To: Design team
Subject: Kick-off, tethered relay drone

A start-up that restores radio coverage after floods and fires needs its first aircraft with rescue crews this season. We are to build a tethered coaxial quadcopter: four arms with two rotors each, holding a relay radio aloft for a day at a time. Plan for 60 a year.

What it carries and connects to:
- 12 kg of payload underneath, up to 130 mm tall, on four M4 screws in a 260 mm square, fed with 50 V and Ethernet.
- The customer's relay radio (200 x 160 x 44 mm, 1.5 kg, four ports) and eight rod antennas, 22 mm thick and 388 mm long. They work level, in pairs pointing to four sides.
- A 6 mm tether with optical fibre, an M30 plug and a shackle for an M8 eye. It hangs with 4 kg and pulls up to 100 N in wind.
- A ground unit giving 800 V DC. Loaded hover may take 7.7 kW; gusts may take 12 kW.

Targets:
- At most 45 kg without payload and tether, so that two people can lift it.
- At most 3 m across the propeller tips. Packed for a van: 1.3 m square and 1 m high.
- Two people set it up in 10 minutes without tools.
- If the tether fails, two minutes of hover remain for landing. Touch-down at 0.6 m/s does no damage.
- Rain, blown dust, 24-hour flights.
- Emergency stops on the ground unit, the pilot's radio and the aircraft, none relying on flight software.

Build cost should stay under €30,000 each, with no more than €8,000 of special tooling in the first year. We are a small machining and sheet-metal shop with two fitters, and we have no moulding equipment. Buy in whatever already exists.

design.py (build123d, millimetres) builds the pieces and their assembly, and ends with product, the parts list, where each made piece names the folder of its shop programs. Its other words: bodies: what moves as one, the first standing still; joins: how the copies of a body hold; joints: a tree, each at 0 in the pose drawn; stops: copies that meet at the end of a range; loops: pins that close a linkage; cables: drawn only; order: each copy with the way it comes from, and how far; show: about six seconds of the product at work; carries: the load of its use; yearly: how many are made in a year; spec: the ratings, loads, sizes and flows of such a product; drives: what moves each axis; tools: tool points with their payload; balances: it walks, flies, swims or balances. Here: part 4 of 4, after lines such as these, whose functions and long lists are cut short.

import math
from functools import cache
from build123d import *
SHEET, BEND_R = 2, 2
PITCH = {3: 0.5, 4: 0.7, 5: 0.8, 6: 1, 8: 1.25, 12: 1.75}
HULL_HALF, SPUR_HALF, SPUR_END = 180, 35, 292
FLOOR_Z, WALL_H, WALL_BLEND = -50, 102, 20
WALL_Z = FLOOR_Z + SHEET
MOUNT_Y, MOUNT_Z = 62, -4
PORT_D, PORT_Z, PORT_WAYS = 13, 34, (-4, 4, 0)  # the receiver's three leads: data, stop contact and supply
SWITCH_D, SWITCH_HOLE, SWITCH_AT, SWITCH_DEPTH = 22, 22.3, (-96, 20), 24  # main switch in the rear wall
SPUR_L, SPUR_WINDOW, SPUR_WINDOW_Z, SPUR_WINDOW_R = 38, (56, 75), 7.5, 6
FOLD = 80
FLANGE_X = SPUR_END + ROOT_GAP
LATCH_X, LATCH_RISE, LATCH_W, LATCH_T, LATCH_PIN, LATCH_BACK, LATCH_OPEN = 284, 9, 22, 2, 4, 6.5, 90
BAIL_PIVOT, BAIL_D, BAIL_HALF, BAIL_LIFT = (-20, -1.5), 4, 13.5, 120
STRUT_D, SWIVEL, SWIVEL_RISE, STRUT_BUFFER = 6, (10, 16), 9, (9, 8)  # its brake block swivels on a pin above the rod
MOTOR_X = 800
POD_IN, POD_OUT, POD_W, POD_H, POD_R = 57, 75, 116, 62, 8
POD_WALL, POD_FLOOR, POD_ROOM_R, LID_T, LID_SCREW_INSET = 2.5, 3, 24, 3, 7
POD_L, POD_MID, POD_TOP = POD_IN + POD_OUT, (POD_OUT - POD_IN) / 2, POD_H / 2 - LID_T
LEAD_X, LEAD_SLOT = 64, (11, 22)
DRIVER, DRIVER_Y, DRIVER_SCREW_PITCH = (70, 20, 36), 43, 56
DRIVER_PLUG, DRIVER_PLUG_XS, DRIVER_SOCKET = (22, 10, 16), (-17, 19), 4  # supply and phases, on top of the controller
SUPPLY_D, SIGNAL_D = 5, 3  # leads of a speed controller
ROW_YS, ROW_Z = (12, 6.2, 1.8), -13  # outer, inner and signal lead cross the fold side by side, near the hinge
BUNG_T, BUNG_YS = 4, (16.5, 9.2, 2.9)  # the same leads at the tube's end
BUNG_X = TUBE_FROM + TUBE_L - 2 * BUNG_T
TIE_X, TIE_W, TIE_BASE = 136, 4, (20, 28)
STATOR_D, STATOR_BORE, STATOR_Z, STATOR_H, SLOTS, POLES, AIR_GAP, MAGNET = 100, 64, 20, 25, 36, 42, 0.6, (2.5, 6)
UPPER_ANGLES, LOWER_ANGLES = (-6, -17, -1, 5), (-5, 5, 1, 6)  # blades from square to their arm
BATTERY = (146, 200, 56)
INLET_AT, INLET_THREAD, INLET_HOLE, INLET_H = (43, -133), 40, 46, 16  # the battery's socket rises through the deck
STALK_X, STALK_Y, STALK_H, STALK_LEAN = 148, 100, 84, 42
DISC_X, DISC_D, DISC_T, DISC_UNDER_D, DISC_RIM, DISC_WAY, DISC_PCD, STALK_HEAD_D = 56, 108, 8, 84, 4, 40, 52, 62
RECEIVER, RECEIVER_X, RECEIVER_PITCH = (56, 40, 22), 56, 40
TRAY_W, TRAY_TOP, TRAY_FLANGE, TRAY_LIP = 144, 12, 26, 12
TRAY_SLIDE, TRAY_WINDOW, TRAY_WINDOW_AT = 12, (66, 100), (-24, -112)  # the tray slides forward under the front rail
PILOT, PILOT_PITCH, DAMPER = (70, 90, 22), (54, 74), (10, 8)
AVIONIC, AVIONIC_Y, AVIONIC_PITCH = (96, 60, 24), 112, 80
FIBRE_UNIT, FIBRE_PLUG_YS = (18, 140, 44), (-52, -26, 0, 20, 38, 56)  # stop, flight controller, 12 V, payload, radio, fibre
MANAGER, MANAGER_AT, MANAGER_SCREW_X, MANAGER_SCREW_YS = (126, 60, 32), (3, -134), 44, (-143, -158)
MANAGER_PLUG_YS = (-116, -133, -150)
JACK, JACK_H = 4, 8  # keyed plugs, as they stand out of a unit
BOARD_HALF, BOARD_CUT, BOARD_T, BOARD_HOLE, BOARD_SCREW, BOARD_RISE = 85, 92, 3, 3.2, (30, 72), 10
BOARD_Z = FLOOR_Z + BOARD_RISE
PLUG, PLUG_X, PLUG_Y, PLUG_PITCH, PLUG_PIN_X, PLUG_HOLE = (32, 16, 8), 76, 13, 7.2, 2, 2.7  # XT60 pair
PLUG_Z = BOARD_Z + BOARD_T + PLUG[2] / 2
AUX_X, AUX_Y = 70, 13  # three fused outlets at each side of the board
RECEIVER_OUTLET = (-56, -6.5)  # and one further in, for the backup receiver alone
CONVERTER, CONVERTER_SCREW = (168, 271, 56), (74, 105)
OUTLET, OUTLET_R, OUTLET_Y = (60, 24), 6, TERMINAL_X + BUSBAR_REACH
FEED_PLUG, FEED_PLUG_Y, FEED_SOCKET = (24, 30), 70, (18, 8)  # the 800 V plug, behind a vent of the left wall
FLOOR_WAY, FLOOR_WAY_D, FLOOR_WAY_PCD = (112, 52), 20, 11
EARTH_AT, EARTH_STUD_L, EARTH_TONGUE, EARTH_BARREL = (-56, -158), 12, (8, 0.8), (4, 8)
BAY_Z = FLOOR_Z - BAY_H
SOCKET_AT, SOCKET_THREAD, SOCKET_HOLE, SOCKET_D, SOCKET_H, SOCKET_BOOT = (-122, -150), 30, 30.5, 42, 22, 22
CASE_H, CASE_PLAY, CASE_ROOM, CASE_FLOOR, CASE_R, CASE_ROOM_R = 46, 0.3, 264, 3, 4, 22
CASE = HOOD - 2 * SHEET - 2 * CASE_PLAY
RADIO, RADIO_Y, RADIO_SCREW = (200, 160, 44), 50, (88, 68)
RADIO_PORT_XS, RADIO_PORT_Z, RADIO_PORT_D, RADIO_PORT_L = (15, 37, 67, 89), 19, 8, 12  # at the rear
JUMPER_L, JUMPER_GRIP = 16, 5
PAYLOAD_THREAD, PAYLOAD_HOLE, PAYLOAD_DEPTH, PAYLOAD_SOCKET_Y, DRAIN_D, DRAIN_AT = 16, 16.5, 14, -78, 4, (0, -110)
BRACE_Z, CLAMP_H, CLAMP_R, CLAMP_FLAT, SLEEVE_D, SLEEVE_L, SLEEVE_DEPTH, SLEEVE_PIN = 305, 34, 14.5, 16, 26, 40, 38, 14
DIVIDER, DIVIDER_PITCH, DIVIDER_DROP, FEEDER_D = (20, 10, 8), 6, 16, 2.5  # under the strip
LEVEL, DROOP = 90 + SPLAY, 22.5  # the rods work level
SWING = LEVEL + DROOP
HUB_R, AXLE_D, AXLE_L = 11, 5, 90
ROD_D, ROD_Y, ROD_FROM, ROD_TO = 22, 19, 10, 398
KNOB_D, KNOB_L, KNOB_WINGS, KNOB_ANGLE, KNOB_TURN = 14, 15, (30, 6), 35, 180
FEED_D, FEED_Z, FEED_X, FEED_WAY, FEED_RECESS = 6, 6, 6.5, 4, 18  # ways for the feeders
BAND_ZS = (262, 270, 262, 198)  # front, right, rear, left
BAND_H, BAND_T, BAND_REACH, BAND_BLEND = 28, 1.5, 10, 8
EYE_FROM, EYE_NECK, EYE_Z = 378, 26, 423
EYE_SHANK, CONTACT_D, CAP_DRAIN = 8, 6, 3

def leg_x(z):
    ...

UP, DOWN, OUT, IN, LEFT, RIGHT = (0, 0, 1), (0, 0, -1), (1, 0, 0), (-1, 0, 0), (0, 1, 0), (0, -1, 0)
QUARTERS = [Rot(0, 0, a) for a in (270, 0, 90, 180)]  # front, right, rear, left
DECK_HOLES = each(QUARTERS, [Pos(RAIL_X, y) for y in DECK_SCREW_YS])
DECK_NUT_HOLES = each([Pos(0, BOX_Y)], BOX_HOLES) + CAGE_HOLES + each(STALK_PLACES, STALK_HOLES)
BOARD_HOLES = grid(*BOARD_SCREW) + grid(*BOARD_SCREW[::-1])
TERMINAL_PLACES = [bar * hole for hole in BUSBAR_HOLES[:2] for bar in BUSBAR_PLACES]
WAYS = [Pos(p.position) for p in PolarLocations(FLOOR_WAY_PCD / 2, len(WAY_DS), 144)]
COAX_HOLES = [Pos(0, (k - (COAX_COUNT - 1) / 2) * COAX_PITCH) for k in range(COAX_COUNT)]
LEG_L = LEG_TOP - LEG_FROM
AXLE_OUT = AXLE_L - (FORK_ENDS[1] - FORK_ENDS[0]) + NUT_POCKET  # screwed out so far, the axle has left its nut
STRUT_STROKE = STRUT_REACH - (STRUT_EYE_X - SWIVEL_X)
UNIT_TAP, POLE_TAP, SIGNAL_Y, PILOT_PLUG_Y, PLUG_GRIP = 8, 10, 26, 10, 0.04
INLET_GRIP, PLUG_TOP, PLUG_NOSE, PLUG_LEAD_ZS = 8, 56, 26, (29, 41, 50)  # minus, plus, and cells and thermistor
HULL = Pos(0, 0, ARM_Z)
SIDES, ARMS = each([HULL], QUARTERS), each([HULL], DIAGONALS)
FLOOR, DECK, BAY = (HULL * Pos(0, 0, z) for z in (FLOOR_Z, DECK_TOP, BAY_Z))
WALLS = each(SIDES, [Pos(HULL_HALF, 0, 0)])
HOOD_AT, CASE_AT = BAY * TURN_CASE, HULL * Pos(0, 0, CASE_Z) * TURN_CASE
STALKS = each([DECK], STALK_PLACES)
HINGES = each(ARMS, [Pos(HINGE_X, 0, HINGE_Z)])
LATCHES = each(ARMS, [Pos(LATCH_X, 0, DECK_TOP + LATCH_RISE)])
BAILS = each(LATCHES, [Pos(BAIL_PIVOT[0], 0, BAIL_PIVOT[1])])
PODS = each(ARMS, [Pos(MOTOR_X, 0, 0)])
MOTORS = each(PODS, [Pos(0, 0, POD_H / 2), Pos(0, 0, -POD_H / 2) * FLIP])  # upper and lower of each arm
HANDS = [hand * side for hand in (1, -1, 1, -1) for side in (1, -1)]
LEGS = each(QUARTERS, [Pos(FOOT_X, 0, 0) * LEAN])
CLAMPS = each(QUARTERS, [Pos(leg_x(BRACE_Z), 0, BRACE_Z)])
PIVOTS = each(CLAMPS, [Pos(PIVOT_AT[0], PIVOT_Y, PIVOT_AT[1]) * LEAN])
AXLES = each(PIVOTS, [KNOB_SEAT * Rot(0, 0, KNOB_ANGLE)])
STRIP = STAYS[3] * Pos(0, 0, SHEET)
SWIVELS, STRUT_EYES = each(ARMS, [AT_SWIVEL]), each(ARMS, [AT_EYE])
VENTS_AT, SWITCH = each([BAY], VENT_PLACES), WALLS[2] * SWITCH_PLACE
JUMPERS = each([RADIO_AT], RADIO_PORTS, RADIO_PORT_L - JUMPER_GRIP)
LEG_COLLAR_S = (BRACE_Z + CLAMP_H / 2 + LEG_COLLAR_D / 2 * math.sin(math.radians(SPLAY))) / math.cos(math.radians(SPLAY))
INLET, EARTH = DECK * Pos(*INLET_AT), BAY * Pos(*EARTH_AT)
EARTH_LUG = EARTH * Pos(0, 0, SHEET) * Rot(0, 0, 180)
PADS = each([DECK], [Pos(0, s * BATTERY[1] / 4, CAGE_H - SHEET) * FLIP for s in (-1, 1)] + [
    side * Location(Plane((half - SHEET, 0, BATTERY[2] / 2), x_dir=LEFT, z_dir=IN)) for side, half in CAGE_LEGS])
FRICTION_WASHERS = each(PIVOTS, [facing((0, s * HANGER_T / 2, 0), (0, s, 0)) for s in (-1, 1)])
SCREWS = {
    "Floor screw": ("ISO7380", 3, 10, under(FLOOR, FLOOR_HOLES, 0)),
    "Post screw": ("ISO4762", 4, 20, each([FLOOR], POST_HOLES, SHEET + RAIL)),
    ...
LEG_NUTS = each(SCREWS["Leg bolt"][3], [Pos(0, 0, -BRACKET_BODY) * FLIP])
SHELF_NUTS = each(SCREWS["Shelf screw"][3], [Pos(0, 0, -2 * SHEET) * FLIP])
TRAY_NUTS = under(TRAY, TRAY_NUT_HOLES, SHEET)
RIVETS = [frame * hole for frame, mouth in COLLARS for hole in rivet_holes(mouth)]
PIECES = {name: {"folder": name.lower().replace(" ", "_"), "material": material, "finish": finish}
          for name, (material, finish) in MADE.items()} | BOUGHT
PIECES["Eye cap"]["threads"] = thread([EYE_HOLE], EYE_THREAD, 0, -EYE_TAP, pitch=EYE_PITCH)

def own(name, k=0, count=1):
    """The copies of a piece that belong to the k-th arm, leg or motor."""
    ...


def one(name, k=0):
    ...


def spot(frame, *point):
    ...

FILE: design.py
def way(frame, direction=UP):
    return tuple((frame * Pos(*direction)).position - frame.position)


def prop_name(j):
    return one("Propeller CCW" if HANDS[j] > 0 else "Propeller CW", j // 2)


def stator_parts(j):
    return [one("Motor base", j), one("Motor stator", j), one("Motor winding", j), *own("Motor bearing", j, 2)]


def bell_parts(j):
    return [one("Motor bell", j), one("Motor shaft", j), one("Motor magnets", j)]


FOUR, EIGHT = range(4), range(8)
ROTOR_NAMES = [f"{level} rotor {k + 1}" for k in FOUR for level in ("upper", "lower")]
ARM_PARTS = {"Arm flange": 1, "Root gasket": 1, "Strut eye": 1, "Eye pin": 1, "Strut eye screw": 2, "Arm tube": 1, "Cable bung": 2,
             "Collar rivet": 6, "Pinch screw": 4, "Pod": 1, "Pod lid": 1, "Lid screw": 4,
             "Speed controller": 2, "Supply plug": 2, "Phase plug": 2, "Driver screw": 4, "Lead grommet": 2, "Motor screw": 8}
ROD_PARTS = {"Rod fork": 1, "Antenna rod": 2, "Rod band": 1, "Flange cap": 1, "Eye cap": 1, "Rod connector": 1, "Connector cap": 1, "Eye plug": 1,
             "Axle nut": 1}
BODIES = {"frame": ["Floor-1"]}
BODIES |= {f"arm {k + 1}": [c for name, n in ARM_PARTS.items() for c in own(name, k, n)] + stator_parts(2 * k) + stator_parts(2 * k + 1)
           for k in FOUR}
BODIES |= {ROTOR_NAMES[j]: [*bell_parts(j), prop_name(j), one("Propeller plate", j), *own("Propeller screw", j, 4)] for j in EIGHT}
BODIES |= {f"{part} {k + 1}": own(f"Latch {part}", k) for part in ("lever", "bail") for k in FOUR}
BODIES |= {f"strut {part} {k + 1}": own(f"Strut {part}", k) for part in ("swivel", "rod") for k in FOUR}
BODIES |= {f"rods {k + 1}": [c for name, n in ROD_PARTS.items() for c in own(name, k, n)] for k in FOUR}
BODIES |= {f"knob {k + 1}": own("Axle", k) for k in FOUR}

JOINS = [[c, host, how] for name, count, host, how in (
    ("Standoff", len(BOARD_HOLES), "Floor-1", "press"), ("Deck nut", len(DECK_NUT_HOLES), "Deck-1", "press"),
    ("Tray nut", 4, "Avionics tray-1", "press"), ("Bay nut", 4, "Bay-1", "press"),
    ("Arm plug", 8, "Power board-1", "solder"),
    ("Bus terminal", len(TERMINAL_PLACES), "Power board-1", "solder"), ("Brace", 4, "Brace cross-1", "glue"),
    ("Battery pad", len(PADS), "Battery cage-1", "glue"), ("Tie mount", 4, "Floor-1", "glue"),
    ("Deck gasket", 1, "Deck-1", "glue"), ("Deck spacer", len(DECK_HOLES), "Deck-1", "press"), ("Spur spacer", 8, "Deck-1", "press"),
    ("Floor grommet", 1, "Floor-1", "snap"), ("Hood grommet", 1, "Bay-1", "snap"), ("Wall grommet", 1, "Port wall-1", "snap"),
    ("Filter vent", len(VENTS_AT), "Bay-1", "snap"), ("Converter plug", 1, "Converter-1", "press"),
    ("Air baffle", 1, "Bay-1", "glue"), ("Earth stud", 1, "Bay-1", "press")) for c in own(name, 0, count)]
JOINS += [[one(a, k), one(b, k), how] for k in FOUR for a, b, how in (
    ("Root gasket", "Arm flange", "glue"), ("Leg collar", "Leg", "glue"), ("Eye plug", "Eye cap", "glue"),
    ("Arm tube", "Arm flange", "clamp"), ("Arm tube", "Pod", "clamp"), ("Hinge clip", "Hinge pin", "snap"),
    ("Brace", "Leg clamp", "glue"), ("Leg", "Leg clamp", "clamp"), ("Leg", "Foot", "glue"), ("Sole", "Foot", "glue"),
    ("Spring pin", "Leg clamp", "press"), ("Dust cap", "Coax socket", "press"), ("Swivel pin", "Strut base", "press"),
    ("Eye pin", "Strut eye", "press"), ("Axle nut", "Rod fork", "glue"))]
JOINS += [[one("Spring pin", 4 + k), one("Foot", k), "press"] for k in FOUR]
JOINS += [[one(a, j), one(b, j // 2), how] for j in EIGHT for a, b, how in (
    ("Friction washer", "Pivot hanger", "glue"), ("Cable bung", "Arm tube", "glue"), ("Dowel", "Spur block", "press"))]
JOINS += [[one(plug, j), one("Speed controller", j), "press"] for j in EIGHT for plug in ("Supply plug", "Phase plug")]
JOINS += [[one("Antenna gasket", k), one("Antenna stalk", k), "glue"] for k in (0, 1)]
JOINS += [[one("Antenna rod", j), one(host, j // 2), "glue"] for j in EIGHT for host in ("Rod fork", "Rod band", ("Flange cap", "Eye cap")[j % 2])]

# In flight the thrust presses each flange's pad on its spur block; on the ground the latch carries the arm, its lever over centre and
# under its catch. The friction stay holds 20 N m at the top and 14 at the bottom, against 17 and 5 of weight: an unlatched arm stays where
# it is let go, is pushed down onto the stay's buffer and its heel, and takes 36 N at the pod to swing out again.
# Each pair of rods is set by hand, against its leg for transport and level for flight, and clamped there: 0.5 N m on the wing screw squeezes
# the two rubber washers with 500 N, and they hold 4 N m against 0.8 of weight. The lock nut keeps the screw from shaking loose. Level, the
# rods stay 240 above the soles; left unclamped they sink only to the hanger's stop, 75 above them. The craft always lands on its four feet.
JOINTS, STOPS, LOOPS = [], [], []
for k in FOUR:
    n, across = k + 1, way(ARMS[k], LEFT)
    JOINTS += [
        {"name": f"latch {n}", "type": "hinge", "on": "frame", "moves": f"lever {n}",
         "at": spot(LATCHES[k], 0, 0, 0), "axis": across, "range": [0, LATCH_OPEN],
         "after": {f"bail {n}": BAIL_LIFT}, "holds_by": [one("Latch lever", k), one("Latch base", k)]},
        {"name": f"bail {n}", "type": "hinge", "on": f"lever {n}", "moves": f"bail {n}",
         "at": spot(BAILS[k], 0, 0, 0), "axis": way(ARMS[k], RIGHT), "slack": True},
        {"name": f"fold {n}", "type": "hinge", "on": "frame", "moves": f"arm {n}", "at": spot(HINGES[k], 0, 0, 0), "axis": across, "range": [0, FOLD],
         "after": {f"latch {n}": LATCH_OPEN, f"bail {n}": BAIL_LIFT}, "holds_by": [one("Latch bail", k), one("Arm flange", k)]},
        {"name": f"antenna {n}", "type": "hinge", "on": "frame", "moves": f"rods {n}",
         "at": spot(PIVOTS[k], 0, 0, 0), "axis": way(PIVOTS[k], LEFT), "range": [0, SWING],
         "after": {f"knob {n}": KNOB_TURN}, "holds_by": [one("Friction washer", 2 * k), one("Rod fork", k)]},
        {"name": f"knob {n}", "type": "screw", "on": f"rods {n}", "moves": f"knob {n}", "at": spot(AXLES[k], 0, 0, 0), "axis": way(AXLES[k]),
         "pitch": PITCH[AXLE_D], "range": [0, 360 * AXLE_OUT / PITCH[AXLE_D]], "comes_out": True},
        {"name": f"swivel {n}", "type": "hinge", "on": "frame", "moves": f"strut swivel {n}", "at": spot(SWIVELS[k], 0, 0, 0), "axis": across},
        {"name": f"stay {n}", "type": "slide", "on": f"strut swivel {n}", "moves": f"strut rod {n}",
         "at": spot(SWIVELS[k], 0, 0, -SWIVEL_RISE), "axis": way(ARMS[k], OUT), "range": [0, STRUT_STROKE],
         "after": {f"latch {n}": LATCH_OPEN, f"bail {n}": BAIL_LIFT}, "holds_by": [one("Strut rod", k), one("Strut swivel", k)]}]
    LOOPS.append({"between": [f"strut rod {n}", f"arm {n}"], "at": spot(STRUT_EYES[k], 0, 0, 0), "axis": across})
    STOPS += [{"joint": f"{joint} {n}", "at": at, "between": [one(a, k), one(b, k)]} for joint, at, a, b in (
        ("fold", 0, "Arm flange", "Spur block"), ("fold", FOLD, "Arm flange", "Spur block"), ("latch", 0, "Latch lever", "Latch base"),
        ("latch", LATCH_OPEN, "Latch lever", "Latch base"), ("stay", 0, "Arm flange", "Spur block"), ("stay", STRUT_STROKE, "Strut rod", "Strut swivel"),
        ("antenna", 0, "Rod band", "Leg"), ("antenna", SWING, "Rod fork", "Pivot hanger"), ("knob", 0, "Axle", "Rod fork"))]
JOINTS += [{"name": ROTOR_NAMES[j], "type": "hinge", "on": f"arm {j // 2 + 1}", "moves": ROTOR_NAMES[j],
            "at": spot(MOTORS[j], 0, 0, STATOR_Z), "axis": (0, 0, HANDS[j])} for j in EIGHT]


# ================================================================ cables
# 800 V 9.6 A in hover, 13 A at most: ground unit -> tether -> tether socket -> three-core lead and plug -> fuse -> converter.
# Earth: tether socket -> stud in the bay, and -> converter. The hull's pieces are screwed together on bare faces.
# 50 V 150 A in loaded hover, 176 A with 100 N of tether pull, 200 A at most: converter -> two 70 mm2 links -> power board.
# 44 V 170 A in hover, 427 A for 30 s: battery (480 A) -> 70 mm2 pair -> plug -> battery manager -> two 70 mm2 links -> power board. It adds
#   what a burst asks beyond the converter (376 A in all), or lands the craft alone. The manager charges it from the bus with 2 A, reads
#   its cells and thermistor, and reports its charge to the flight controller, which lands the craft at 60%.
# 50 V 17.8 A in hover, 47 A peak: power board -> XT60 -> 10 AWG pair -> plug -> each speed controller -> plug -> three 12 AWG phases -> its
#   motor. The motors have no brake and no encoder, and the controllers freewheel: air slows the rotors, and no energy comes back to the bus.
# 50 V, each fused: power board -> relay radio (1.2 A); power board -> payload socket (4 A).
# 12 V 0.25 A, twice, each from a fuse and regulator of its own: power board -> satellite receiver; power board -> fibre converter.
# 5 V 0.5 A, twice, likewise, by two plugs, and the bus monitor: power board -> flight controller.
# 5 V 0.1 A, likewise from a fuse and regulator of its own: power board -> backup receiver.
# Stop: the guarded button of the ground unit works a contact of the fibre converter, that of the pilot's radio one of the backup receiver.
#   Either contact, or the main switch, trips the manager's latch, which opens the battery's switch and drops the converter's enable: all
#   drives are dead, without the flight controller. The main switch is lit while the bus is live. The ground unit's tether switch is
#   another: it cuts only the 800 V, and the craft lands on its battery.
# Signals: flight controller -> each speed controller; both receivers, fibre converter and manager -> flight controller; tether fibre ->
#   fibre converter -> relay radio and payload socket; two satellite antennas -> satellite receiver; each of the radio's four ports ->
#   divider on the connector strip -> both rods of a pair. The capped sockets on the strip and on the rods are test ports.
RED, DARK = "red rubber", "black rubber"


def stations(frame, *rows, body="frame"):
    return [[body, spot(frame, *point), way(frame, Vector(direction).normalized())] for point, direction in rows]


def cable(d, finish, *legs):
    return {"d": d, "finish": finish, "through": [station for leg in legs for station in leg]}


def through_arm(k, side, lead):
    """From the tie over a loop, which pays out when the arm folds, and along the tube to a speed controller's plug."""
    y, bung_y, window = side * ROW_YS[lead], side * BUNG_YS[lead], SPUR_END - SPUR_L
    plug_x = POD_MID + DRIVER_PLUG_XS[0] + 6.5 * (lead - 1)
    return stations(ARMS[k], ((TIE_X, y, PLUG_Z), OUT), ((LOOP[0], y, LOOP[1]), OUT), ((window + 6, y, ROW_Z), OUT)) + stations(
        PODS[k], ((FLANGE_X + 20 - MOTOR_X, y, ROW_Z), OUT), ((BUNG_X - 30 - MOTOR_X, bung_y, 0), OUT), ((BUNG_X + BUNG_T - MOTOR_X, bung_y, 0), OUT),
        ((-36, bung_y, 10), (1, 0, 0.3)), ((plug_x, side * DRIVER_FACE, DRIVER_LEAD_Z), (0, side, 0)), body=f"arm {k + 1}")


CABLES, LOOP = [], (200, 42)
DRIVER_FACE, DRIVER_LEAD_Z = DRIVER_Y - DRIVER_PLUG[1] / 2, POD_FLOOR - POD_H / 2 + DRIVER[2] + 6
UNIT_Z, PILOT_Z = TRAY_TOP + AVIONIC[2] / 2, TRAY_TOP + DAMPER[1] + PILOT[2] / 2
PILOT_X, PILOT_Y, UNIT_X, UNIT_Y = (size / 2 + JACK for size in PILOT[:2] + AVIONIC[:2])
# Supply pair and signal lead of each speed controller
for k in FOUR:
    sx, sy = (math.copysign(1, v) for v in way(ARMS[k], OUT)[:2])
    for s in (1, -1):
        for pole, finish in ((1, RED), (-1, DARK)):
            CABLES.append(cable(SUPPLY_D, finish, stations(ARMS[k], ((PLUG_X + PLUG[0], s * PLUG_Y + pole * PLUG_PITCH / 2, PLUG_Z), OUT)),
                                through_arm(k, s, int(s != pole))))
        CABLES.append(cable(SIGNAL_D, "white rubber", stations(HULL, ((sx * PILOT_X, sy * SIGNAL_Y + sx * s * 4, PILOT_Z), (sx, 0, 0))),
                            stations(ARMS[k], ((90, s * ROW_YS[2], 28), OUT), ((113, s * ROW_YS[2], -2), DOWN)), through_arm(k, s, 2)))
# Motor phases; those of the upper motor have a loop, on which the lid lifts by 70 to be unplugged
for j in EIGHT:
    side = -1 if j % 2 else 1
    for i in (-1, 0, 1):
        x = POD_MID + DRIVER_PLUG_XS[1] + 6 * i
        loop = [((50 + 2 * i, 11 + 5 * i, -14), (-1, 0.2, -0.3)), ((x - 2, 14 + 2 * i, -4), (-0.3, 0.4, 1))] if side > 0 else [
            ((54 + 3 * i, -14 - 4 * i, 6), (-1, -0.8, 0.8))]
        CABLES.append(cable(3.5, DARK, stations(MOTORS[j], ((LEAD_X, i * 4.5, -6), DOWN), body=f"arm {j // 2 + 1}"),
                            stations(PODS[j // 2], *loop, ((x, side * DRIVER_FACE, DRIVER_LEAD_Z), (0, side, 0)), body=f"arm {j // 2 + 1}")))
SOCKET_TOP, BAY_MID, OUTLET_TOP = BAY_Z + SOCKET_BOOT, FLOOR_Z - CONVERTER[2] / 2, BOARD_Z + BOARD_T
EARTH_END, LOW = (0.8 * EARTH_TONGUE[0] + EARTH_BARREL[1], 0, EARTH_BARREL[0] / 2), WALL_Z + 8
FIBRE_X, MANAGER_Z = HULL_HALF - SHEET - FIBRE_UNIT[0] - JACK, WALL_Z + MANAGER[2] / 2
MANAGER_LEFT, MANAGER_RIGHT = (MANAGER_AT[0] + s * (MANAGER[0] / 2 + JACK) for s in (-1, 1))


def in_hull(*rows):
    return stations(HULL, *rows)


def outlet(side, place):
    return (side * AUX_X, place * AUX_Y, OUTLET_TOP), UP


def to_fibre_unit(plug):
    return (FIBRE_X, FIBRE_PLUG_YS[plug], MOUNT_Z), OUT


def from_manager(plug):
    return (MANAGER_RIGHT, MANAGER_PLUG_YS[plug], MANAGER_Z), OUT


def in_way(k, z, direction=DOWN):
    """A place on the line of the k-th way through the floor's and the hood's grommets."""
    return spot(Pos(*FLOOR_WAY) * WAYS[k], 0, 0, z), direction


def to_case(k, *rows):
    """Down through the bay and the hood, with a loop on which the case is lowered to be unplugged."""
    return in_hull(in_way(k, FLOOR_Z + 6), in_way(k, BAY_Z - 8)) + stations(CASE_AT, *rows)


def to_radio(k, x):
    return to_case(k, ((x + 10, -50 - 8 * k, 76), (-1, -0.4, -0.4)), ((x - 8, -80, 48), DOWN),
                   ((x, RADIO_Y - RADIO[1] / 2 - JACK, CASE_FLOOR + RADIO[2] / 2), LEFT))


def to_payload(k, s):
    return to_case(k, ((108 - 4 * s, -84, 72), (-0.3, -1, -0.5)), ((92, -100 + 5 * s, 40), (0, 0.2, -1)),
                   ((CASE / 2 - PAYLOAD_DEPTH, PAYLOAD_SOCKET_Y + 3 * s, RADIO_PORT_Z), OUT))


def from_receiver(lead):
    return stations(WALLS[3], ((RECEIVER_X - RECEIVER[0] / 2 - JACK, PORT_WAYS[lead], PORT_Z), IN), ((-10, PORT_WAYS[lead], PORT_Z), IN))


CABLES += [
    # Tether socket to the converter's plug, which reaches out of the rear left vent; earth; fibre
    cable(7, "orange rubber", in_hull(((*SOCKET_AT, SOCKET_TOP), UP), ((-124, -118, BAY_MID + 4), (-0.1, 1, 0)), ((-104, -50, BAY_Z + 12), LEFT),
                                      ((-122, 10, BAY_Z + 12), (-0.8, 1, 0.2)), ((-146, 48, BAY_MID - 10), (0, 1, 0.4)),
                                      ((-CONVERTER[0] / 2 - FEED_PLUG[1], FEED_PLUG_Y, BAY_MID), OUT))),
    cable(3, "green rubber", in_hull(((SOCKET_AT[0], SOCKET_AT[1] - 7, SOCKET_TOP), UP), ((SOCKET_AT[0] + 18, EARTH_AT[1], SOCKET_TOP + 14), OUT)),
          stations(EARTH_LUG, (EARTH_END, IN))),
    cable(3, "yellow rubber", in_hull(((SOCKET_AT[0] + 8, SOCKET_AT[1], SOCKET_TOP), UP), ((-80, -148, BAY_MID + 10), OUT), ((0, -150, BAY_Z + 10), OUT),
                                      ((100, -146, BAY_Z + 10), (1, 0.4, 0)), ((140, -40, BAY_Z + 16), LEFT), ((130, 50, BAY_Z + 20), (-0.3, 0.6, 0.6)),
                                      in_way(4, FLOOR_Z - 8, UP), in_way(4, FLOOR_Z + 12, UP), to_fibre_unit(5))),
    # Battery: minus, plus, and cell taps with thermistor
    *[cable(d, finish, stations(DECK, ((-56, -BATTERY[1] / 2, z), RIGHT), ((-23, INLET_AT[1], z), OUT)), stations(INLET, ((-PLUG_NOSE, 0, z), OUT)))
      for d, finish, z in zip((11, 11, 5), (DARK, RED, "white rubber"), PLUG_LEAD_ZS)],
    # The manager's data, its two stop contacts, and the loop through the main switch to the converter's enable
    cable(3, "grey rubber", in_hull(from_manager(0), ((90, -112, -8), (0, 0.3, 1)), ((104, -70, 8), LEFT), ((80, -8, 24), (-0.7, 1, 0.2)),
                                    ((PILOT_X, 0, PILOT_Z), IN))),
    cable(3, "white rubber", in_hull(from_manager(1), ((122, -122, LOW), (1, 1, 0)), ((134, -76, -22), (0, 1, 0.5)), to_fibre_unit(0))),
    cable(3, "white rubber", from_receiver(1), in_hull(((-146, -40, 0), (0, -1, -0.8)), ((-124, -124, LOW), (1, -1, 0)),
                                                       ((MANAGER_LEFT, MANAGER_PLUG_YS[1], MANAGER_Z), OUT))),
    cable(4, DARK, in_hull(from_manager(2), ((134, -134, LOW), (1, 1, 0)), ((152, -60, LOW), LEFT), ((152, 60, LOW), LEFT), ((130, 130, LOW), (-1, 1, 0)),
                           ((98, 132, -6), UP)), stations(SWITCH, ((0, 0, -SWITCH_DEPTH), UP))),
    cable(3, "white rubber", stations(WALLS[2], ((-SWITCH_DEPTH, SWITCH_AT[0] + 6, SWITCH_AT[1]), IN)), in_hull(((86, 132, -8), DOWN)),
          stations(FLOOR, ((OUTLET[0] / 2 + 20, OUTLET_Y, BOARD_RISE), IN), ((OUTLET[0] / 2 - JACK, OUTLET_Y, BOARD_RISE), IN))),
    # 5 V to the backup receiver; 5 V twice, 12 V twice, and the supplies of the radio and the payload
    cable(3, DARK, from_receiver(2), in_hull(((-124, 0, 6), (0.6, 0, -1)), ((-88, RECEIVER_OUTLET[1], -14), OUT), ((*RECEIVER_OUTLET, OUTLET_TOP), DOWN))),
    *[cable(4, DARK, in_hull(outlet(-1, place), ((-88, place * AUX_Y, 8), UP), ((-PILOT_X, place * PILOT_PLUG_Y, PILOT_Z), OUT))) for place in (-1, 0)],
    cable(3.5, DARK, in_hull(outlet(-1, 1), ((-80, 36, -8), (-0.1, 1, 0)), ((-62, 70, -8), (0, 1, 0)), ((-82, 108, -6), (-0.3, 0.6, 0.7)),
                             ((-UNIT_X, AVIONIC_Y + 16, UNIT_Z), OUT))),
    cable(3.5, DARK, in_hull(outlet(1, -1), ((100, -10, -8), OUT), to_fibre_unit(2))),
    cable(4.5, DARK, in_hull(outlet(1, 0), ((88, 18, -8), (0.7, 1, 0))), to_radio(1, 69)),
    cable(4.5, DARK, in_hull(outlet(1, 1), ((94, 22, -14), (1, 0.7, 0))), to_payload(2, 1)),
    # Data
    cable(4.5, "blue rubber", in_hull(((FIBRE_X, FIBRE_PLUG_YS[4], MOUNT_Z), IN), ((122, 48, -2), (-1, 0.5, -0.3))), to_radio(0, 81)),
    cable(4.5, "blue rubber", in_hull(((FIBRE_X, FIBRE_PLUG_YS[3], MOUNT_Z), IN), ((128, 34, -12), (-0.7, 1, -0.5))), to_payload(3, -1)),
    cable(4, "grey rubber", in_hull(((0, AVIONIC_Y - UNIT_Y, UNIT_Z), RIGHT), ((0, PILOT_Y, PILOT_Z), RIGHT))),
    cable(4, "grey rubber", in_hull(((0, -PILOT_Y, PILOT_Z), RIGHT), ((26, -72, 44), OUT), ((84, -34, 44), (1, 0.3, 0)), to_fibre_unit(1))),
    cable(3, DARK, from_receiver(0), in_hull(((-PILOT_X, PILOT_PLUG_Y, PILOT_Z), OUT))),
    # Satellite antennas; the loop passes under the arm's stay, and lets the stalk or the deck be lifted
    *[cable(3, DARK, stations(stalk, ((STALK_LEAN + 9, 0, STALK_H + DISC_T), (-0.5, 0, -1)),
                              ((0.42 * STALK_LEAN, 0, STALK_H / 2), (-0.57, 0, -1)), ((0, 0, -2), (-0.2, 0, -1))),
            in_hull(((s * 150, 78, 16), (0, -0.3, -1)), ((s * 134, 86, -4), (-s, 1, 0.3)), ((s * 100, AVIONIC_Y - 4, 16), (-s, 0.2, 0.2)),
                    ((s * UNIT_X, AVIONIC_Y, UNIT_Z), (-s, 0, 0)))) for stalk, s in zip(STALKS, (1, -1))],
]
# The radio's jumpers are tied down the rear leg and along its brace, the feeders along the braces. Past the leg clamp each feeder runs down
# the back of the fork and enters it from below, so that the swing only shortens its way
TIE_XS = ([222], [110, 222], [110, 222], [222])
DROOPS = [((-44, -150, 274), (0.5, -1, 0)), ((-30, -70, 266), (1, 0.6, 0)), ((-15, 40, 272), (0.6, 1, 0)), ((-150, -40, 272), (-1, 1, 0))]
for k in FOUR:
    rods, divider, row = f"rods {k + 1}", STRIP * COAX_HOLES[3 - k], (k - 1.5) * (FEEDER_D + 0.3)
    CABLES.append(cable(FEEDER_D, DARK, stations(JUMPERS[k], ((0, 0, JUMPER_L), UP)),
                        stations(QUARTERS[2], ((220, 50 - 2 * row, 490), (1, -0.8, -0.4)), ((leg_x(440) - 13, 3 - row, 440), (0.13, 0, -1)),
                                 ((leg_x(370) - 13, 3 - row, 370), (0.13, 0, -1)), ((226, 15, BRACE_Z + row), IN), ((100, 12, BRACE_Z + row), IN)),
                        stations(Location(), ((-50 + 2 * row, -20, 270 + row), (-0.5, -1, -0.1))), stations(divider, ((0, 0, -DIVIDER_DROP), UP))))
    for s in (-1, 1):
        (x, y, z), heading = DROOPS[k]
        CABLES.append(cable(FEEDER_D, DARK, stations(divider, ((s * DIVIDER_PITCH, 0, -DIVIDER_DROP), DOWN)),
                            stations(Location(), ((x, y, z + 2 * s), heading)),
                            stations(QUARTERS[k], *[((x, s * 10, BRACE_Z - 10.5), OUT) for x in TIE_XS[k]], ((250, s * 14, BRACE_Z - 10.5), OUT)),
                            stations(CLAMPS[k], ((0, s * 17 + 2 * (s > 0), -10), (1, 0.1 * (s > 0), 0))),
                            stations(PIVOTS[k], ((-17, s * ROD_Y - 3, 0), DOWN), ((-4, s * ROD_Y, -23), OUT)),
                            stations(PIVOTS[k], ((FEED_X, s * ROD_Y, -HUB_R), UP), ((FEED_X, s * ROD_Y, ROD_FROM), UP), body=rods)))
    CABLES.append(cable(3, DARK, stations(PIVOTS[k], ((0, ROD_Y, ROD_TO), UP), ((0, ROD_Y, EYE_Z - CONTACT_D / 2), UP), body=rods)))


# ================================================================ order of assembly
def put(copies, direction, travel):
    return {"put": [copies] if isinstance(copies, str) else copies, "from": direction, "travel": travel}


def by_way(name, places, numbers, travel):
    """One step for each direction in which these copies go in."""
    steps = {}
    for i in numbers if numbers is not None else range(len(places)):
        steps.setdefault(tuple(round(v, 5) + 0 for v in way(places[i])), []).append(one(name, i))
    return [put(copies, direction, travel) for direction, copies in steps.items()]


def drive(name, k=None, count=1):
    _, _, length, places = SCREWS[name]
    return by_way(name, places, None if k is None else range(k * count, (k + 1) * count), length + 5)


def group(name, *steps):
    return {"group": name, "steps": list(steps)}


def first(copies):
    return {"put": [copies] if isinstance(copies, str) else copies}

def arm_steps(k):
    """The leads are drawn through the tube with their plugs, and plugged in the pod before the lid and in the hull before the deck."""
    out, inward, right = (way(ARMS[k], d) for d in (OUT, IN, RIGHT))
    upper, lower = 2 * k, 2 * k + 1
    return [
        group(f"lid {k + 1}", first(one("Pod lid", k)), put(one("Lead grommet", upper), UP, 10),
              put(stator_parts(upper) + bell_parts(upper), UP, 30), *drive("Motor screw", upper, 4)),
        group(f"arm {k + 1}", first(one("Pod", k)), put(own("Speed controller", k, 2), UP, 70),
              *drive("Driver screw", k, 4), put(one("Lead grommet", lower), DOWN, 10),
              put(stator_parts(lower) + bell_parts(lower), DOWN, 30), *drive("Motor screw", lower, 4),
              put(one("Arm tube", k), inward, 50), put(one("Arm flange", k), inward, 60), *drive("Pinch screw", k, 4),
              *by_way("Collar rivet", RIVETS, range(6 * k, 6 * k + 6), 15), put(one("Root gasket", k), inward, 15),
              *[{"put": [half], "path": [tuple(20 * v for v in out), (0, 0, 60)]} for half in own("Cable bung", k, 2)[::-1]],
              put(own("Supply plug", k, 2) + own("Phase plug", k, 2), UP, 30), put(f"@lid {k + 1}", UP, 30), *drive("Lid screw", k, 4)),
        put(f"@arm {k + 1}", out, 40), put(one("Hinge pin", k), right, 80), put(one("Hinge clip", k), DOWN, 15),
        group(f"stay {k + 1}", first([one("Strut swivel", k), one("Strut rod", k)]), put(one("Strut base", k), UP, 25),
              put(one("Swivel pin", k), way(ARMS[k], LEFT), 25), put(one("Strut eye", k), out, 20), put(one("Eye pin", k), way(ARMS[k], LEFT), 20)),
        {"put": [f"@stay {k + 1}"], "path": [tuple(42 * v for v in inward), (0, 0, 60)]},
        *drive("Strut base screw", k, 2), *drive("Strut eye screw", k, 2)]


def latch_steps(k):
    return [{"put": [one(f"Latch {part}", k) for part in ("base", "lever", "bail")], "path": [tuple(3 * v for v in way(ARMS[k], OUT)), (0, 0, 40)]},
            *drive("Latch screw", k, 2)]


def wall_steps(k, wall, *fittings):
    """A wall is built aside with its upper rail."""
    return [group(f"wall {k + 1}", first(wall), put(one("Wall rail", 2 * k + 1), way(SIDES[k], IN), 20), *drive("Wall screw", 2 * k + 1, 4), *fittings),
            put(f"@wall {k + 1}", way(SIDES[k], OUT), 80), *drive("Wall screw", 2 * k, 4)]


def leg_steps(k):
    return [
        group(f"hanger {k + 1}", first(one("Pivot hanger", k)), *by_way("Friction washer", FRICTION_WASHERS, (2 * k, 2 * k + 1), 10)),
        put(f"@hanger {k + 1}", way(CLAMPS[k], LEFT), 20), *drive("Clamp screw", k, 2),
        put(one("Foot", k), way(LEGS[k], DOWN), 40), put(one("Spring pin", 4 + k), way(LEGS[k], OUT), 35), put(one("Sole", k), DOWN, 10)]


def rod_steps(k):
    up, out = way(PIVOTS[k]), way(PIVOTS[k], OUT)
    return [
        group(f"rods {k + 1}", first(one("Rod fork", k)), put(one("Axle nut", k), way(PIVOTS[k], LEFT), 15),
              put(own("Antenna rod", k, 2), up, 40), put(one("Rod band", k), up, ROD_TO + BAND_H - BAND_ZS[k]),
              put([one("Flange cap", k)], up, 80), put(one("Eye cap", k), up, 40), put(one("Rod connector", k), out, 25),
              put(one("Connector cap", k), out, 15), put(one("Eye plug", k), way(PIVOTS[k], IN), 10)),
        put(f"@rods {k + 1}", out, 70), put(one("Axle", k), way(AXLES[k]), AXLE_L + 5)]


ORDER = [
    first("Floor-1"), put(own("Standoff", 0, len(BOARD_HOLES)), DOWN, 15), put("Floor grommet-1", UP, 10),
    put([one("Wall rail", 2 * k) for k in FOUR], UP, 20), *drive("Floor screw"), put(own("Bay post", 0, 4), DOWN, 20), *drive("Post screw"),
    *[step for k in FOUR for step in (
        group(f"spur {k + 1}", first(one("Spur block", k)), put(own("Dowel", k, 2), DOWN, 15)), put(f"@spur {k + 1}", UP, 30))],
    *drive("Spur floor screw"), put("Converter-1", DOWN, 120), *drive("Converter screw"), put("Battery manager-1", UP, 30), *drive("Manager screw"),
    group("board", first("Power board-1"), put(own("Arm plug", 0, 8) + own("Bus terminal", 0, 8), UP, 20)),
    put("@board", UP, 130), *drive("Board screw"), put(own("Bus link", 0, 4), UP, 30), *drive("Link screw"), put(own("Tie mount", 0, 4), UP, 20),
    group("shelf", first("Receiver shelf-1"), put("Backup receiver-1", UP, 20), *drive("Receiver screw")),
    *wall_steps(0, "Hull wall-1"), *wall_steps(1, "Hull wall-2", put("Fibre converter-1", IN, 20), *drive("Mount screw", 1, 2)),
    *wall_steps(3, "Port wall-1", put("Wall grommet-1", IN, 10), put("@shelf", IN, 30), *drive("Shelf screw"), *by_way("Shelf nut", SHELF_NUTS, None, 10)),
    group("pilot", first("Flight controller-1"), put(own("Damper", 0, 4), DOWN, 15)),
    group("tray", first("Avionics tray-1"), *by_way("Tray nut", TRAY_NUTS, None, 10), put("@pilot", UP, 20),
          put("Satellite receiver-1", UP, 20), *drive("Tray screw")),
    {"put": ["@tray"], "path": [(0, TRAY_SLIDE, 0), (0, 0, 100)]}, *drive("Mount screw", 0, 2),
    *wall_steps(2, "Switch wall-1", put("Main switch-1", LEFT, 30), put("Switch nut-1", RIGHT, 30)), *drive("Mount screw", 2, 2), *drive("Wing screw"),
    group("bay", first("Bay-1"), put(own("Bay nut", 0, 4), UP, 90), put("Earth stud-1", DOWN, 20),
          put("Tether socket-1", DOWN, 30), put("Socket nut-1", UP, 90),
          *[put(copy, UP, 90) for copy in ("Earth lug-1", "Earth nut-1", "Air baffle-1")],
          put("Radio hood-1", DOWN, 30), *drive("Hood screw"), put("Hood grommet-1", UP, 90)),
    put("@bay", DOWN, 90), *drive("Bay screw"),
    put("Converter plug-1", IN, 110), *by_way("Filter vent", VENTS_AT, None, 20),  # the 800 V is plugged in through an open vent
    group("radio", first("Radio case-1"), {"put": ["Relay radio-1"], "path": [way(CASE_AT, (0, -14, 0)), (0, 0, 70)]}, *drive("Radio screw"),
          put("Payload socket-1", way(CASE_AT, OUT), 25), put("Payload nut-1", way(CASE_AT, IN), 20), *by_way("Jumper plug", JUMPERS, None, 15)),
    put("@radio", DOWN, 30), *drive("Case screw"),
    *[put(one("Leg bracket", k), way(SIDES[k], OUT), 30) for k in FOUR], *drive("Bracket screw"),
    group("braces", first("Brace cross-1"), put("Tether eye-1", DOWN, 20),
          *[put(one(name, k), way(SIDES[k], OUT), 50) for name in ("Brace", "Leg clamp") for k in FOUR],
          *[put(one("Spring pin", k), way(SIDES[k], RIGHT), 35) for k in FOUR],
          put(own("Brace sleeve", 0, 4), UP, 25), put(own("Stay", 0, 2), UP, 20),
          put("Connector strip-1", UP, 20), *drive("Stay screw"), put(own("Stay nut", 0, 4), DOWN, 15),
          put(own("Coax socket", 0, 4), DOWN, 20), put(own("Coax nut", 0, 4), UP, 20), put(own("Dust cap", 0, 4), UP, 20)),
    put("Leg-1", way(LEGS[0], DOWN), 250), put("Leg collar-1", way(LEGS[0], DOWN), LEG_COLLAR_S + 20), put("@braces", way(LEGS[0], DOWN), BRACE_Z + 20),
    *[step for k in (1, 2, 3) for step in (put(one("Leg collar", k), way(LEGS[k]), 30), put(one("Leg", k), way(LEGS[k], DOWN), LEG_L))],
    *drive("Leg bolt"), *by_way("Leg nut", LEG_NUTS, None, 12),
    *[step for k in FOUR for step in leg_steps(k)],
    *[step for k in FOUR for step in arm_steps(k)],
    # Every lead in the hull is plugged and tied now. Those of the satellite antennas are drawn up through deck and stalk, and plugged at the top.
    group("deck", first("Deck-1"), put(own("Deck nut", 0, len(DECK_NUT_HOLES)), DOWN, 10), put("Deck grommet-1", UP, 10),
          put(own("Deck spacer", 0, len(DECK_HOLES)) + own("Spur spacer", 0, 8), UP, 10), put("Deck gasket-1", DOWN, 20)),
    put("@deck", UP, 30), *drive("Deck screw"), *drive("Spur deck screw"), *[step for k in FOUR for step in latch_steps(k)],
    *[step for k in (0, 1) for step in (
        group(f"stalk {k + 1}", first(one("Antenna stalk", k)), put(one("Stalk seal", k), DOWN, 10), put(one("Antenna gasket", k), UP, 10)),
        put(f"@stalk {k + 1}", UP, 30))],
    *drive("Stalk screw"), put(own("Ground disc", 0, 2), UP, 20), put(own("Satellite antenna", 0, 2), UP, 20), *drive("Disc screw"),
    put("Battery-1", UP, 20),
    group("cage", first("Battery cage-1"), *by_way("Battery pad", PADS, None, 20)), put("@cage", UP, 90), *drive("Cage screw"),
    put("Battery plug-1", UP, 20), put("Top box-1", UP, 110), *drive("Box screw"),
    *[step for k in FOUR for step in rod_steps(k)],
    *[put([prop_name(j) for j in EIGHT[level::2]], d, 30) for level, d in enumerate((UP, DOWN))],
    *[put([one("Propeller plate", j) for j in EIGHT[level::2]], d, 15) for level, d in enumerate((UP, DOWN))], *drive("Propeller screw"),
]


def spun(turns):
    return dict.fromkeys(ROTOR_NAMES, 360 * turns)


def parked(turns):
    """The lower blades, all turned 12 degrees one way, pass over and under each other when the arms are down."""
    return spun(turns) | {ROTOR_NAMES[2 * k + 1]: 360 * turns + (12 - LOWER_ANGLES[k]) * HANDS[2 * k + 1] for k in FOUR}


def antennas(angle):
    return {f"antenna {k + 1}": angle for k in FOUR}


def knobs(angle):
    return {f"knob {k + 1}": angle for k in FOUR}


def unlatched(lever, bail):
    return {f"{joint} {k + 1}": angle for k in FOUR for joint, angle in (("latch", lever), ("bail", bail))}


product = {
    "name": "Tethered coaxial X8 drone",
    "yearly": 60,
    "balances": True,
    "pieces": PIECES,
    "bodies": BODIES,
    "joins": JOINS,
    "joints": JOINTS,
    "stops": STOPS,
    "loops": LOOPS,
    # A propeller asks 3.3 N m in hover with the full payload and 4 kg of tether, 3.7 with 100 N of tether pull, and 6.3 at full speed.
    "drives": [{"joint": ROTOR_NAMES[j], "by": [one("Motor stator", j), one("Motor magnets", j)],
                "rated": 4.1, "peak": 6.3, "speed": 18000, "brake": False} for j in EIGHT],
    "tools": [{"on": "Radio case-1", "at": spot(CASE_AT, 0, 0, 0), "payload_kg": 12}],
    "carries": [{"on": ["Radio case-1"], "newtons": 120}, {"on": ["Tether eye-1"], "newtons": 100}],
    "cables": CABLES,
    "order": ORDER,
    "show": [
        {"move": knobs(KNOB_TURN), "seconds": 0.2},
        {"move": antennas(LEVEL), "seconds": 0.6},
        {"move": knobs(0), "seconds": 0.2},
        {"move": spun(1), "seconds": 0.5},
        {"move": spun(5), "seconds": 1.5, "steady": True},
        {"move": parked(6), "seconds": 0.6},
        {"move": knobs(KNOB_TURN), "seconds": 0.2},
        {"move": antennas(0), "seconds": 0.6},
        {"move": knobs(0) | unlatched(30, 14.9), "seconds": 0.15},
        {"move": unlatched(60, 32.5), "seconds": 0.15},
        {"move": unlatched(LATCH_OPEN, BAIL_LIFT), "seconds": 0.3},
        {"move": {f"fold {k + 1}": FOLD for k in FOUR}, "seconds": 1.2}],
    # Each pair of rotors lifts 135 N in hover and 260 N at full speed.
    "spec": {"grams": 34500, "volts": 800, "watts": 7700, "loads": [{"on": one("Pod", k), "newtons": 260, "way": UP} for k in FOUR]},
}
